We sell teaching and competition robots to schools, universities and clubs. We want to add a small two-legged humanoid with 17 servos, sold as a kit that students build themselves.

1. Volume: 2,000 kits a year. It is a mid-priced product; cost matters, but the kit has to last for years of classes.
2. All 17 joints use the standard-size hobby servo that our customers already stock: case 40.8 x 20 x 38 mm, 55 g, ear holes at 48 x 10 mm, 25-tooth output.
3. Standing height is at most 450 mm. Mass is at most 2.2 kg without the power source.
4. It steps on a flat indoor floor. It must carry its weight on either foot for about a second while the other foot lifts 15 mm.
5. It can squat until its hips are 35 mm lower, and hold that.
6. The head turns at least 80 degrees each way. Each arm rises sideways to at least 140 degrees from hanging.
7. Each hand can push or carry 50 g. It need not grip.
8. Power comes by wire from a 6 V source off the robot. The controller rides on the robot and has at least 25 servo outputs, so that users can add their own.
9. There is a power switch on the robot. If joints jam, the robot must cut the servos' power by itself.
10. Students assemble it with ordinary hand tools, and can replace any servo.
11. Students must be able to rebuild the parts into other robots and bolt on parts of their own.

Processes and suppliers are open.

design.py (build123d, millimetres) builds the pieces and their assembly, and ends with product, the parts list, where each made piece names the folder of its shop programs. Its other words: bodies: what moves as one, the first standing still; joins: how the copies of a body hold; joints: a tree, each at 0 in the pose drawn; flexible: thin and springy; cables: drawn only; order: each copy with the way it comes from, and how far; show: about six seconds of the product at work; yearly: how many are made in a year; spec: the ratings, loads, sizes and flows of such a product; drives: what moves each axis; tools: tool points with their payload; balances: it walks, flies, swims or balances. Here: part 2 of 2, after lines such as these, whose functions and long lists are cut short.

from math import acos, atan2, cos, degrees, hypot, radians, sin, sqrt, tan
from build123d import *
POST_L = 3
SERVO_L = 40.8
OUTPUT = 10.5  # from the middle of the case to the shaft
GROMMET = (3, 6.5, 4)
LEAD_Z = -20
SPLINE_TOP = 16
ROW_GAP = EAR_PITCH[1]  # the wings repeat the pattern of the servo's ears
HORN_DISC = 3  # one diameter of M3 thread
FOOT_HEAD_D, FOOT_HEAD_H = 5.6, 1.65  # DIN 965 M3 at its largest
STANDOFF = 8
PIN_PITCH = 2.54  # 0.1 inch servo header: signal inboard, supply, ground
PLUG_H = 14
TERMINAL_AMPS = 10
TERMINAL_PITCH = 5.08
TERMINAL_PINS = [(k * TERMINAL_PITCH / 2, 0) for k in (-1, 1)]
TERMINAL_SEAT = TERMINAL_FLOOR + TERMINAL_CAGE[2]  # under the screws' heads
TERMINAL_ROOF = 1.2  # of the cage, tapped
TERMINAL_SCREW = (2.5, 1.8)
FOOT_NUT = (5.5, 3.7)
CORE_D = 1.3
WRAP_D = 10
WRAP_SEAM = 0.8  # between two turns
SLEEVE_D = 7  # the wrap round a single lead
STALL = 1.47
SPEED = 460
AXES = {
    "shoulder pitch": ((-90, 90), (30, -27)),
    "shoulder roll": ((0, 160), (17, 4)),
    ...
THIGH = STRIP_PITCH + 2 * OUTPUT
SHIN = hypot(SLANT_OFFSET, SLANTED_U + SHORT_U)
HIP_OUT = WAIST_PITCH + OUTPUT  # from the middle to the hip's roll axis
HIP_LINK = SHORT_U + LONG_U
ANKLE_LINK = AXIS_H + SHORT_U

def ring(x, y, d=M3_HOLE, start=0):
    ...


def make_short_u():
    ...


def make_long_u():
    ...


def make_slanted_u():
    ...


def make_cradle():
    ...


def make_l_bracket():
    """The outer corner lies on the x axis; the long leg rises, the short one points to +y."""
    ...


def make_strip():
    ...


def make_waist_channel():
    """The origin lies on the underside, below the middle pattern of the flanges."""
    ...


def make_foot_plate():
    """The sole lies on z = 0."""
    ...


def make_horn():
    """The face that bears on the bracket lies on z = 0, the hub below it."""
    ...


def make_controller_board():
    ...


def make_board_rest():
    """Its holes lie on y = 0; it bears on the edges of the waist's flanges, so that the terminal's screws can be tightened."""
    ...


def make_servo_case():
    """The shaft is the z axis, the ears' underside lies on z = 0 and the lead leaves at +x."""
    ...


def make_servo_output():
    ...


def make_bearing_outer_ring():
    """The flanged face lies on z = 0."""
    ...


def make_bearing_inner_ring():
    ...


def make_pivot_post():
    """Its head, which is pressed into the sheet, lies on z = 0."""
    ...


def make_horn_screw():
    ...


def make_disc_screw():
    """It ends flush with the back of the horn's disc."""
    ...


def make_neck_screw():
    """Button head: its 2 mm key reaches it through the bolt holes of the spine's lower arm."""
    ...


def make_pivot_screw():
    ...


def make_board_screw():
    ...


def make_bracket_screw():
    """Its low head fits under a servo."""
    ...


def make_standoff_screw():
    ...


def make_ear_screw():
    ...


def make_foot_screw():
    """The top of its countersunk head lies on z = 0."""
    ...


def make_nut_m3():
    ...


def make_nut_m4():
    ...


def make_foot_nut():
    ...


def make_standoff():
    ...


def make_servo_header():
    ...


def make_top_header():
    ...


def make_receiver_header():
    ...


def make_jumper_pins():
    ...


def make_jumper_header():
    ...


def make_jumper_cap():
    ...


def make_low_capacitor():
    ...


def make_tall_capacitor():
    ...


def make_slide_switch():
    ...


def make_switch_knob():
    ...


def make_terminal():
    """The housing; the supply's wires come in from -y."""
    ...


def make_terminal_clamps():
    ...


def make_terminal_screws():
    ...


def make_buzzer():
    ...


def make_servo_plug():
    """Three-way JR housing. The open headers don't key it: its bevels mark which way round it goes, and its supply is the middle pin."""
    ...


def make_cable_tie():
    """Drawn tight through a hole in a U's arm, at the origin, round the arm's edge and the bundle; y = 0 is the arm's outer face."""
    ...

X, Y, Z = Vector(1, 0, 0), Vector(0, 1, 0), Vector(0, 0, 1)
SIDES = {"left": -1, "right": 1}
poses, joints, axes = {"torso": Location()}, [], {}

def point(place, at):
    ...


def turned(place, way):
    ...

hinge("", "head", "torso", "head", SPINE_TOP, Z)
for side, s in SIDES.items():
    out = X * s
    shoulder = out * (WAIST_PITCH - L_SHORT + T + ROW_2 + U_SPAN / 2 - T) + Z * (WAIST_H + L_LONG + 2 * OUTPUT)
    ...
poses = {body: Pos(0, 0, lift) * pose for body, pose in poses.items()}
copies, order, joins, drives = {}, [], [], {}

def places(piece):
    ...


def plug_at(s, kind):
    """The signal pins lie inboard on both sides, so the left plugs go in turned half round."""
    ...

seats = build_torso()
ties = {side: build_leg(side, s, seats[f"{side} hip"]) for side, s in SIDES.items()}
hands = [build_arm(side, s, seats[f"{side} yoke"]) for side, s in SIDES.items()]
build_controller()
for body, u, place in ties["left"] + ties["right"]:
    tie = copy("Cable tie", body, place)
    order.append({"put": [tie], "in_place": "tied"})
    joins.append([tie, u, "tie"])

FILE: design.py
# Supply and wiring
#   Supply: an outside pack, 6 V (7.2 V at most), 10 A for long and 35 A for a tenth of a second, on the blue 10 A terminal; reversed, it is blocked.
#   Servo rail: through a 10 A slow fuse and two 60 A MOSFETs, which the slide switch and a latching breaker cut. At work the robot draws about 5 A
#   Breaker: it trips when the terminal's current, smoothed over 0.4 s, passes 10 A, and stays open until the switch is turned off and on:
#     all 17 servos at their rated torque (11.3 A) after 0.9 s, six stalled (12 A) after 0.7 s, both legs (20 A) after 0.3 s, all 17 (34 A) after 0.14 s.
#     It is quicker than the fuse, which opens only on a short circuit
#   Logic rail: 3.3 V, 0.1 A, by its own fuse, diode and regulator from the main fuse, behind the same switch.
#   Each servo holds its own motor driver and potentiometer; its three-core lead (signal, supply, ground; 2 A stalled) goes to one header row,
#     which has a 2 A resettable fuse in the supply and 1 kilohm in the signal.
#   There are no brakes, fans or sensors, and the switch is the only stop.
# The four spiral wraps, a point at each turn from the limb's end to the board: (link, x, y, z) as the robot stands.
# A leg's wrap begins behind the foot's servo, out of its swing: only flat leads pass the 6 mm that the servo leaves under the ankle at full roll
WRAPS = {
    "left leg": [("ankle", -56, -21, 39), ("ankle", -65, -25, 37), ("ankle", -76, -24, 33), ("ankle", -89, -21, 29), ("ankle", -100, -16, 28),
                 ("ankle", -102, -8, 35), ("ankle", -96, 1, 45), ("shin", -86, 13, 62), ("shin", -79, 18, 79), ("shin", -81, 18, 104), ("thigh", -83, 14, 134),
                 ("thigh", -85, 10, 160), ("hip", -86, 8, 182), ("hip", -84, 6, 198), ("hip", -79, 4, 216), ("hip", -81, -4, 234), ("hip", -78, -18, 248),
                 ("hip", -68, -28, 259), ("torso", -52, -37, 273), ("torso", -38, -51, 285), ("torso", -33, -53, 294)],
    "right leg": [("ankle", 55, -21, 39), ("ankle", 62, -25, 37), ("ankle", 70, -16, 40), ("ankle", 78, -2, 47), ("shin", 82, 12, 62), ("shin", 79, 20, 80),
                  ("shin", 80, 24, 98), ("shin", 82, 24, 120), ("thigh", 79, 19, 145), ("thigh", 84, 14, 163), ("hip", 87, 8, 183), ("hip", 84, 5, 200),
                  ("hip", 79, 4, 216), ("hip", 82, -2, 233), ("hip", 87, -12, 248), ("hip", 83, -24, 264), ("torso", 68, -35, 275), ("torso", 41, -57, 286),
                  ("torso", 31, -57, 297)],
    "left arm": [("upper arm", -121, 14, 315), ("upper arm", -135, 13, 316), ("upper arm", -147, 4, 321), ("upper arm", -151, -11, 328),
                 ("upper arm", -142, -26, 333), ("upper arm", -122, -38, 335), ("yoke", -104, -41, 339), ("yoke", -85, -40, 342), ("torso", -66, -38, 344),
                 ("torso", -54, -44, 346), ("torso", -46, -57, 338), ("torso", -39, -56, 331)],
    "right arm": [("upper arm", 102, -19, 309), ("upper arm", 118, -26, 307), ("upper arm", 134, -35, 309), ("upper arm", 140, -52, 317),
                  ("upper arm", 128, -66, 326), ("upper arm", 108, -66, 336), ("yoke", 90, -55, 349), ("yoke", 74, -42, 357), ("torso", 56, -41, 354),
                  ("torso", 42, -53, 348), ("torso", 34, -52, 336)],
}
# The points at which two turns of a wrap stand further apart, and by how much
WRAP_GAPS = {"left leg": {2: 2, 3: 2, 12: 3, 13: 7, 17: 3}, "right leg": {11: 7}, "left arm": {4: 2, 5: 2, 6: 7}, "right arm": {5: 3}}
SLEEVE = [("ankle", 8, 3, 35), ("ankle", 30, 2, 35)]  # a short wrap of its own on the right foot's lead
# Each lead: its wrap, the point of the wrap from which it runs inside, and its free loop from the grommet to there
LEADS = {
    "head": ("left arm", 10, [("head", 1, -21, 397), ("head", 6, -27, 388), ("head", 3, -31, 376), ("torso", -8, -35, 364), ("torso", -21, -39, 355),
                              ("torso", -35, -42, 350), ("torso", -45, -46, 346)]),
    "left shoulder pitch": ("left arm", 10, [("torso", -38, -1, 372), ("torso", -39, -7, 380), ("torso", -34, -14, 382), ("torso", -27, -32, 376),
                                             ("torso", -26, -43, 363), ("torso", -29, -46, 354), ("torso", -42, -43, 350), ("torso", -46, -46, 346)]),
    "left shoulder roll": ("left arm", 9, [("upper arm", -93, -30, 385), ("upper arm", -92, -46, 384), ("yoke", -85, -60, 377), ("yoke", -79, -66, 366),
                                           ("yoke", -67, -48, 355), ("torso", -61, -43, 348)]),
    "left elbow": ("left arm", 0, [("forearm", -123, 18, 299), ("upper arm", -110, 15, 301), ("upper arm", -106, 13, 308), ("upper arm", -109, 13, 313)]),
    "left hip roll": ("left leg", 17, [("torso", -68, -2, 265), ("torso", -78, -5, 265), ("hip", -83, -11, 259), ("hip", -79, -19, 254)]),
    "left hip pitch": ("left leg", 11, [("thigh", -32, 9, 160), ("thigh", -27, -1, 152), ("thigh", -37, -5, 145), ("thigh", -60, -4, 141),
                                        ("thigh", -77, 2, 143), ("thigh", -83, 9, 150)]),
    "left knee": ("left leg", 10, [("thigh", -37, 11, 102), ("thigh", -46, 2, 100), ("thigh", -60, -3, 101), ("shin", -74, -2, 106), ("shin", -81, 7, 116)]),
    "left ankle pitch": ("left leg", 0, [("ankle", -35, 43, 57), ("ankle", -45, 47, 48), ("ankle", -52, 36, 41), ("ankle", -52, 16, 41),
                                         ("ankle", -53, -11, 42.5)]),
    "left ankle roll": ("left leg", 0, [("foot", -16, -1, 18), ("foot", -14, 1, 27), ("ankle", -22, 0, 35), ("ankle", -38, -3, 37),
                                        ("ankle", -47, -6, 40), ("ankle", -51, -13, 41.5)]),
    "right shoulder pitch": ("right arm", 10, [("torso", 34, -6, 372), ("torso", 31, -15, 373), ("torso", 21, -20, 370), ("torso", 14, -26, 362),
                                               ("torso", 20, -31, 351), ("torso", 33, -38, 345), ("torso", 37, -50, 342)]),
    "right shoulder roll": ("right arm", 8, [("upper arm", 97, 4, 392), ("upper arm", 87, -6, 391), ("yoke", 74, -18, 383), ("yoke", 60, -38, 374),
                                             ("yoke", 49, -54, 370), ("yoke", 55, -57, 363), ("torso", 64, -44, 360)]),
    "right elbow": ("right arm", 0, [("forearm", 105, -33, 304), ("upper arm", 92, -32, 305), ("upper arm", 89, -26, 308), ("upper arm", 92, -21, 309)]),
    "right hip roll": ("right leg", 16, [("torso", 70, 0, 265), ("torso", 71, -6, 275), ("torso", 71, -15, 283), ("torso", 84, -22, 281),
                                         ("hip", 82, -28, 275)]),
    "right hip pitch": ("right leg", 9, [("thigh", 31, 12, 161), ("thigh", 26, 6, 156), ("thigh", 29, -3, 156), ("thigh", 42, -4, 155), ("thigh", 60, -4, 153),
                                          ("thigh", 79, 0, 152), ("thigh", 82, 14, 156)]),
    "right knee": ("right leg", 8, [("thigh", 35, 15, 103), ("thigh", 38, -1, 103), ("thigh", 50, -1, 115), ("thigh", 64, -3, 130), ("thigh", 77, 12, 134)]),
    "right ankle pitch": ("right leg", 0, [("ankle", 35, 44, 57), ("ankle", 45, 49, 48), ("ankle", 52, 37, 41), ("ankle", 52, 16, 41), ("ankle", 53, -11, 42.5)]),
    "right ankle roll": ("right leg", 0, [("foot", 12, 0, 16), ("foot", 2, 3, 22), ("ankle", 1, 3, 31), *SLEEVE, ("ankle", 40, 0, 37), ("ankle", 48, -5, 40),
                                          ("ankle", 51, -13, 41.5)]),
}
CORES = {"white plastic": -1, "red plastic": 0, "black plastic": 1}


def path(side, rows):
    return [(link if link in poses else f"{side} {link}", Vector(at)) for link, *at in rows]


def headings(points):
    ends = [points[0], *points, points[-1]]
    return [((b - here).normalized() if b != here else Vector()) + ((here - a).normalized() if a != here else Vector())
            for a, here, b in zip(ends, points, ends[2:])]


def untwisted(across, ways):
    """The width of a flat lead at each point, carried on from across."""
    widths = []
    for way in ways:
        across = (across - way * across.dot(way) / way.dot(way)).normalized()
        widths.append(across)
    return widths


def cable(d, finish, stations):
    return {"d": d, "finish": finish, "through": [[body, [round(v, 2) for v in at], [round(v, 3) for v in way.normalized()]] for body, at, way in stations]}


def stations_of(side, rows):
    points = path(side, rows)
    return [(body, at, way.normalized()) for (body, at), way in zip(points, headings([at for _, at in points]))]


def wrap_stations(wrap):
    return stations_of(wrap.split()[0], WRAPS[wrap])


def wrap_turns(wrap):
    """Each turn runs from one point to the next, less half the seam at either end."""
    seams = [(body, at, way, way * WRAP_GAPS[wrap].get(k, WRAP_SEAM) / 2) for k, (body, at, way) in enumerate(wrap_stations(wrap))]
    starts = [(body, at + half, way) for body, at, way, half in seams]
    ends = [(body, at - half, way) for body, at, way, half in seams]
    return list(zip(starts, ends[1:]))


def lead(joint):
    """Three cores from the servo's grommet, through the wrap, to the plug."""
    wrap, entry, loop = LEADS[joint]
    side, mates = wrap.split()[0], [name for name in LEADS if LEADS[name][0] == wrap]
    number = next(int(name.split("-")[1]) for name in drives[joint] if "case" in name)
    body, case = copies["Servo case"][number - 1]
    plug = poses["torso"] * plug_at(SIDES[side], joint.removeprefix(side).strip())
    inside = wrap_stations(wrap)[entry:]
    free = [(body, point(case, (SERVO_L / 2 - OUTPUT + GROMMET[0], 0, LEAD_Z))), *path(side, loop)]
    ways = [Vector(turned(case, X)), *headings([at for _, at in free] + [inside[0][1]])[1:-1]]
    across = Vector(turned(plug, X))
    inner = untwisted(across, [-Y, *[way for _, _, way in reversed(inside)]])[:0:-1]
    outer = untwisted(Vector(turned(case, Y)), ways)
    outer = [width * (1 if outer[-1].dot(inner[0]) > 0 else -1) for width in outer]
    layer = (mates.index(joint) - (len(mates) - 1) / 2) * CORE_D
    stations = [(b, at, way, width * CORE_D) for (b, at), way, width in zip(free, ways, outer)]
    stations += [(b, at + width.cross(way) * layer, way, width * CORE_D) for (b, at, way), width in zip(inside, inner)]
    stations.append(("torso", point(plug, (0, 0, PLUG_H)), Y, across * PIN_PITCH))
    return [cable(CORE_D, finish, [(b, at + width * k, way) for b, at, way, width in stations]) for finish, k in CORES.items()]


cables = [cable(WRAP_D, "black plastic", turn) for wrap in WRAPS for turn in wrap_turns(wrap)]
cables += [cable(SLEEVE_D, "black plastic", stations_of("right", SLEEVE))]
cables += [core for joint in LEADS for core in lead(joint)]


def stance(seconds, head=0, swing=(0, 0), spread=(15, 15), elbows=(0, 0), drop=2, sway=0, tilt=0, feet=((0, 0), (0, 0))):
    """Pairs are (left, right).
    The hips sink by drop, move to the right by sway and tilt that way; each foot is moved (outward, upward)."""
    move = {"head": head}
    for k, (side, s) in enumerate(SIDES.items()):
        across = sway + s * (HIP_OUT * cos(radians(tilt)) - (HIP_OUT - ROW_GAP + feet[k][0]))
        height = HIP_LINK + THIGH + SHIN + ANKLE_LINK - drop - s * HIP_OUT * sin(radians(tilt)) - feet[k][1]
        length = sqrt(across ** 2 + height ** 2 - ROW_GAP ** 2)
        lean = degrees(atan2(across, height) - s * atan2(ROW_GAP, length))
        bend = degrees(acos((length - HIP_LINK - ANKLE_LINK) / (THIGH + SHIN)))
        angles = {"shoulder pitch": swing[k], "shoulder roll": spread[k], "elbow": elbows[k], "hip roll": s * (tilt - lean), "ankle roll": s * lean,
                  "hip pitch": bend, "knee": 2 * bend, "ankle pitch": bend}
        move |= {f"{side} {kind}": round(angle - AXES[kind][1][k], 1) for kind, angle in angles.items()}
    return {"move": move, "seconds": seconds}


def step_on(s, seconds):
    """Shifts the weight slowly on to that side's foot, lifts the other and sets it down. Torso and arm lean out over the standing hip, to unload it."""
    over = {"head": -45 * s, "spread": (80, 10)[::-s], "sway": 28 * s}
    return [stance(seconds, **over, tilt=8 * s, drop=8),
            stance(0.5, **over, tilt=16 * s, drop=3, feet=((0, 0), (14, 22))[::-s]),
            stance(0.6, **over, tilt=8 * s, drop=8, feet=((0, 0), (4, 0))[::-s])]


show = [
    stance(0.5, head=-50, spread=(25, 95), elbows=(-10, 60)),
    stance(0.3, head=-50, spread=(25, 85), elbows=(-10, 15)),
    stance(0.3, head=-50, spread=(25, 95), elbows=(-10, 60)),
    stance(0.7, swing=(65, 65), elbows=(-30, -30), drop=18),
    *step_on(SIDES["left"], 0.9),
    *step_on(SIDES["right"], 1.2),
    {"move": {name: 0 for name, *_ in joints}, "seconds": 0.8},
]

if __name__ == "__main__":
    waist_channel, cradle, l_bracket, strip, foot_plate = make_waist_channel(), make_cradle(), make_l_bracket(), make_strip(), make_foot_plate()
    short_u, long_u, slanted_u, horn = make_short_u(), make_long_u(), make_slanted_u(), make_horn()
    servo_case, servo_output = make_servo_case(), make_servo_output()
    outer_ring, inner_ring, pivot_post = make_bearing_outer_ring(), make_bearing_inner_ring(), make_pivot_post()
    horn_screw, disc_screw, pivot_screw, bracket_screw = make_horn_screw(), make_disc_screw(), make_pivot_screw(), make_bracket_screw()
    neck_screw, ear_screw, foot_screw = make_neck_screw(), make_ear_screw(), make_foot_screw()
    nut_m3, nut_m4, foot_nut = make_nut_m3(), make_nut_m4(), make_foot_nut()
    controller_board, standoff, standoff_screw, board_screw = make_controller_board(), make_standoff(), make_standoff_screw(), make_board_screw()
    servo_header, top_header, receiver_header = make_servo_header(), make_top_header(), make_receiver_header()
    low_capacitor, tall_capacitor, slide_switch = make_low_capacitor(), make_tall_capacitor(), make_slide_switch()
    switch_knob, jumper_header, jumper_pins, jumper_cap = make_switch_knob(), make_jumper_header(), make_jumper_pins(), make_jumper_cap()
    terminal, terminal_clamps, terminal_screws = make_terminal(), make_terminal_clamps(), make_terminal_screws()
    board_rest, buzzer, servo_plug, cable_tie = make_board_rest(), make_buzzer(), make_servo_plug(), make_cable_tie()
    assembly = Compound(children=[
        *[place * waist_channel for place in places("Waist channel")],  # Waist channel
        *[place * cradle for place in places("Cradle")],  # Cradle
        *[place * short_u for place in places("Short U")],  # Short U
        *[place * long_u for place in places("Long U")],  # Long U
        *[place * slanted_u for place in places("Slanted U")],  # Slanted U
        *[place * l_bracket for place in places("L bracket")],  # L bracket
        *[place * strip for place in places("Strip")],  # Strip
        *[place * foot_plate for place in places("Foot plate")],  # Foot plate
        *[place * horn for place in places("Horn")],  # Horn
        *[place * controller_board for place in places("Controller board")],  # Controller board
        *[place * board_rest for place in places("Board rest")],  # Board rest
        *[place * servo_case for place in places("Servo case")],  # Servo case
        *[place * servo_output for place in places("Servo output")],  # Servo output
        *[place * outer_ring for place in places("Bearing outer ring")],  # Bearing outer ring
        *[place * inner_ring for place in places("Bearing inner ring")],  # Bearing inner ring
        *[place * pivot_post for place in places("Pivot post")],  # Pivot post
        *[place * pivot_screw for place in places("Pivot screw")],  # Pivot screw
        *[place * horn_screw for place in places("Horn screw")],  # Horn screw
        *[place * disc_screw for place in places("Disc screw")],  # Disc screw
        *[place * neck_screw for place in places("Neck screw")],  # Neck screw
        *[place * bracket_screw for place in places("Bracket screw")],  # Bracket screw
        *[place * ear_screw for place in places("Ear screw")],  # Ear screw
        *[place * foot_screw for place in places("Foot screw")],  # Foot screw
        *[place * nut_m3 for place in places("Nut M3")],  # Nut M3
        *[place * nut_m4 for place in places("Nut M4")],  # Nut M4
        *[place * foot_nut for place in places("Foot nut")],  # Foot nut
        *[place * standoff for place in places("Standoff")],  # Standoff
        *[place * standoff_screw for place in places("Standoff screw")],  # Standoff screw
        *[place * board_screw for place in places("Board screw")],  # Board screw
        *[place * servo_header for place in places("Servo header")],  # Servo header
        *[place * top_header for place in places("Top header")],  # Top header
        *[place * receiver_header for place in places("Receiver header")],  # Receiver header
        *[place * low_capacitor for place in places("Low capacitor")],  # Low capacitor
        *[place * tall_capacitor for place in places("Tall capacitor")],  # Tall capacitor
        *[place * slide_switch for place in places("Slide switch")],  # Slide switch
        *[place * switch_knob for place in places("Switch knob")],  # Switch knob
        *[place * jumper_header for place in places("Jumper header")],  # Jumper header
        *[place * jumper_pins for place in places("Jumper pins")],  # Jumper pins
        *[place * jumper_cap for place in places("Jumper cap")],  # Jumper cap
        *[place * terminal for place in places("Terminal")],  # Terminal
        *[place * terminal_clamps for place in places("Terminal clamps")],  # Terminal clamps
        *[place * terminal_screws for place in places("Terminal screws")],  # Terminal screws
        *[place * buzzer for place in places("Buzzer")],  # Buzzer
        *[place * servo_plug for place in places("Servo plug")],  # Servo plug
        *[place * cable_tie for place in places("Cable tie")],  # Cable tie
    ])


def thread(male, d, start, end, x=0, y=0):
    return {"male": male, "d": d, "pitch": {2.5: 0.45, 3: 0.5, 4: 0.7}[d], "from": [x, y, start], "to": [x, y, end]}


def bracket(folder):
    return {"folder": folder, "material": "aluminium 5052-H32", "finish": "black anodised"}


SERVO = "hobby servo standard 55 g, 40.8 x 20 x 38, metal gears, two ball bearings, 180 deg, 1.47 N m at 6 V, 2 A"
BEARING = "flanged ball bearing F693ZZ, 3 x 8 x 4"
JUMPER_HEADER = "pin header 1x2, 2.54 mm pitch, straight"
SLIDE_SWITCH = "slide switch SPDT, 16 x 7, 2 A 30 V"
TERMINAL = f"terminal block, 2 poles, pcb {TERMINAL_PITCH} mm, 2.5 mm2, 300 V, {TERMINAL_AMPS} A"
STEEL = {"material": "steel", "finish": "zinc steel"}

product = {
    "name": "17-servo biped humanoid kit",
    "yearly": 2000,
    "pieces": {
        "Waist channel": bracket("waist_channel"),
        "Cradle": bracket("cradle"),
        "Short U": bracket("short_u"),
        "Long U": bracket("long_u"),
        "Slanted U": bracket("slanted_u"),
        "L bracket": bracket("l_bracket"),
        "Strip": bracket("strip"),
        "Foot plate": bracket("foot_plate"),
        "Horn": {"bought": "servo horn 25T, aluminium disc 20 mm, four M3 on 14 mm", "material": "aluminium", "finish": "aluminium", "grams": 2.5,
                 "threads": [thread(False, 3, 0, -HORN_DISC, x, y) for x, y, _ in ring(0, 0)]},
        "Controller board": {"folder": "controller_board", "material": "FR4", "finish": "#c3ccd2 plastic"},
        "Board rest": bracket("board_rest"),
        "Servo case": {"bought": SERVO, "material": "PA6-GF30", "finish": "black plastic", "grams": 53.8},
        "Servo output": {"bought": SERVO, "material": "brass", "finish": "brass", "grams": 1.2, "threads": [thread(False, 3, SPLINE_TOP, SPLINE_TOP - 6)]},
        "Bearing outer ring": {"bought": BEARING, "material": "bearing steel", "finish": "steel", "grams": 0.7},
        "Bearing inner ring": {"bought": BEARING, "material": "bearing steel", "finish": "steel", "grams": 0.25},
        "Pivot post": {"bought": f"STANDOFF M3x{POST_L}"},
        "Pivot screw": {"bought": "ISO7045 M3x8"},
        "Horn screw": {"bought": "ISO7045 M3x6"},
        "Disc screw": {"bought": "ISO7045 M3x5"},
        "Neck screw": {"bought": "ISO7380 M3x5", "finish": "zinc steel"},
        "Board screw": {"bought": "ISO7045 M3x5"},
        "Bracket screw": {"bought": "wafer head screw M3x7, cross recess", **STEEL, "threads": [thread(True, 3, 0, -7)]},
        "Standoff screw": {"bought": "wafer head screw M3x6, cross recess", **STEEL, "threads": [thread(True, 3, 0, -6)]},
        "Ear screw": {"bought": "pan head screw JIS B 1111 M4x8, cross recess", **STEEL, "threads": [thread(True, 4, 0, -8)]},
        "Foot screw": {"bought": "countersunk screw DIN 965 M3x8, cross recess", **STEEL, "threads": [thread(True, 3, -FOOT_HEAD_H, -8)]},
        "Nut M3": {"bought": "ISO4032 M3"},
        "Nut M4": {"bought": "ISO4032 M4"},
        "Foot nut": {"bought": "serrated flange nut M3, flange 8 mm", **STEEL, "threads": [thread(False, 3, 0, FOOT_NUT[1])]},
        "Standoff": {"bought": f"brass pillar M3 x {STANDOFF}, tapped through", "material": "brass", "finish": "brass",
                     "threads": [thread(False, 3, 0, STANDOFF)]},
        "Servo header": {"bought": "pin header 3x5, 2.54 mm pitch, straight, 3 A a pin", "material": "PBT-GF30", "finish": "black plastic", "grams": 0.9},
        "Top header": {"bought": "pin header 3x6, 2.54 mm pitch, straight, 3 A a pin", "material": "PBT-GF30", "finish": "black plastic", "grams": 1},
        "Receiver header": {"bought": "pin header 3x3, 2.54 mm pitch, straight", "material": "PBT-GF30", "finish": "black plastic", "grams": 0.5},
        "Low capacitor": {"bought": "electrolytic capacitor 100 uF 16 V, 6.3 x 5.4, surface mount", "material": "aluminium", "finish": "aluminium", "grams": 0.3},
        "Tall capacitor": {"bought": "electrolytic capacitor 470 uF 10 V, 6.3 x 7.7, surface mount", "material": "aluminium", "finish": "aluminium", "grams": 0.4},
        "Slide switch": {"bought": SLIDE_SWITCH, "material": "steel", "finish": "steel", "grams": 1.7},

        "Switch knob": {"bought": SLIDE_SWITCH, "material": "acetal (POM)", "finish": "black plastic", "grams": 0.1},
        "Jumper header": {"bought": JUMPER_HEADER, "material": "PBT-GF30", "finish": "black plastic", "grams": 0.04},
        "Jumper pins": {"bought": JUMPER_HEADER, "material": "brass, gold flash", "finish": "gold", "grams": 0.08},
        "Jumper cap": {"bought": "jumper link, 2.54 mm pitch, open top", "material": "PBT-GF30", "finish": "black plastic", "grams": 0.1},
        "Terminal": {"bought": TERMINAL, "material": "pa66", "finish": "#1468b0 plastic", "grams": 0.52},
        "Terminal clamps": {"bought": TERMINAL, "material": "brass, tinned", "finish": "tin", "grams": 0.84,
                            "threads": [thread(False, TERMINAL_SCREW[0], TERMINAL_SEAT - TERMINAL_ROOF, TERMINAL_SEAT, *pin) for pin in TERMINAL_PINS]},
        "Terminal screws": {"bought": TERMINAL, **STEEL, "grams": 0.4,
                            "threads": [thread(True, TERMINAL_SCREW[0], TERMINAL_SEAT - TERMINAL_SCREW[1], TERMINAL_SEAT, *pin) for pin in TERMINAL_PINS]},
        "Buzzer": {"bought": "active buzzer 4 to 8 V, 30 mA, 12 x 9.5", "material": "PBT-GF30", "finish": "black plastic", "grams": 1.6},
        "Servo plug": {"bought": "servo plug JR, three-way, 3 A", "material": "PA6", "finish": "black plastic", "grams": 0.4},
        "Cable tie": {"bought": "cable tie 2.5 x 100, nylon, 80 N", "material": "PA6", "finish": "black plastic", "grams": 0.2, "flexible": True},
    },
    "bodies": {body: [f"{piece}-{k}" for piece, some in copies.items() for k, (owner, _) in enumerate(some, 1) if owner == body] for body in poses},
    "joins": joins,  # screws and nuts are also set with medium thread lock once the joints are trimmed
    "joints": [{"name": name, "type": "hinge", "on": on, "moves": moves, "at": list(point(poses[on], at)), "axis": turned(poses[on], axis), "range": span}
               for name, on, moves, at, axis, span in joints],
    "drives": [{"joint": joint, "by": pair, "rated": round(STALL / 3, 2), "peak": STALL, "speed": SPEED, "brake": False} for joint, pair in drives.items()],
    "tools": hands,
    "balances": True,
    "cables": cables,
    "order": order,
    "show": show,
    "spec": {"size": [None, None, 400], "grams": 2000, "volts": 6},
}
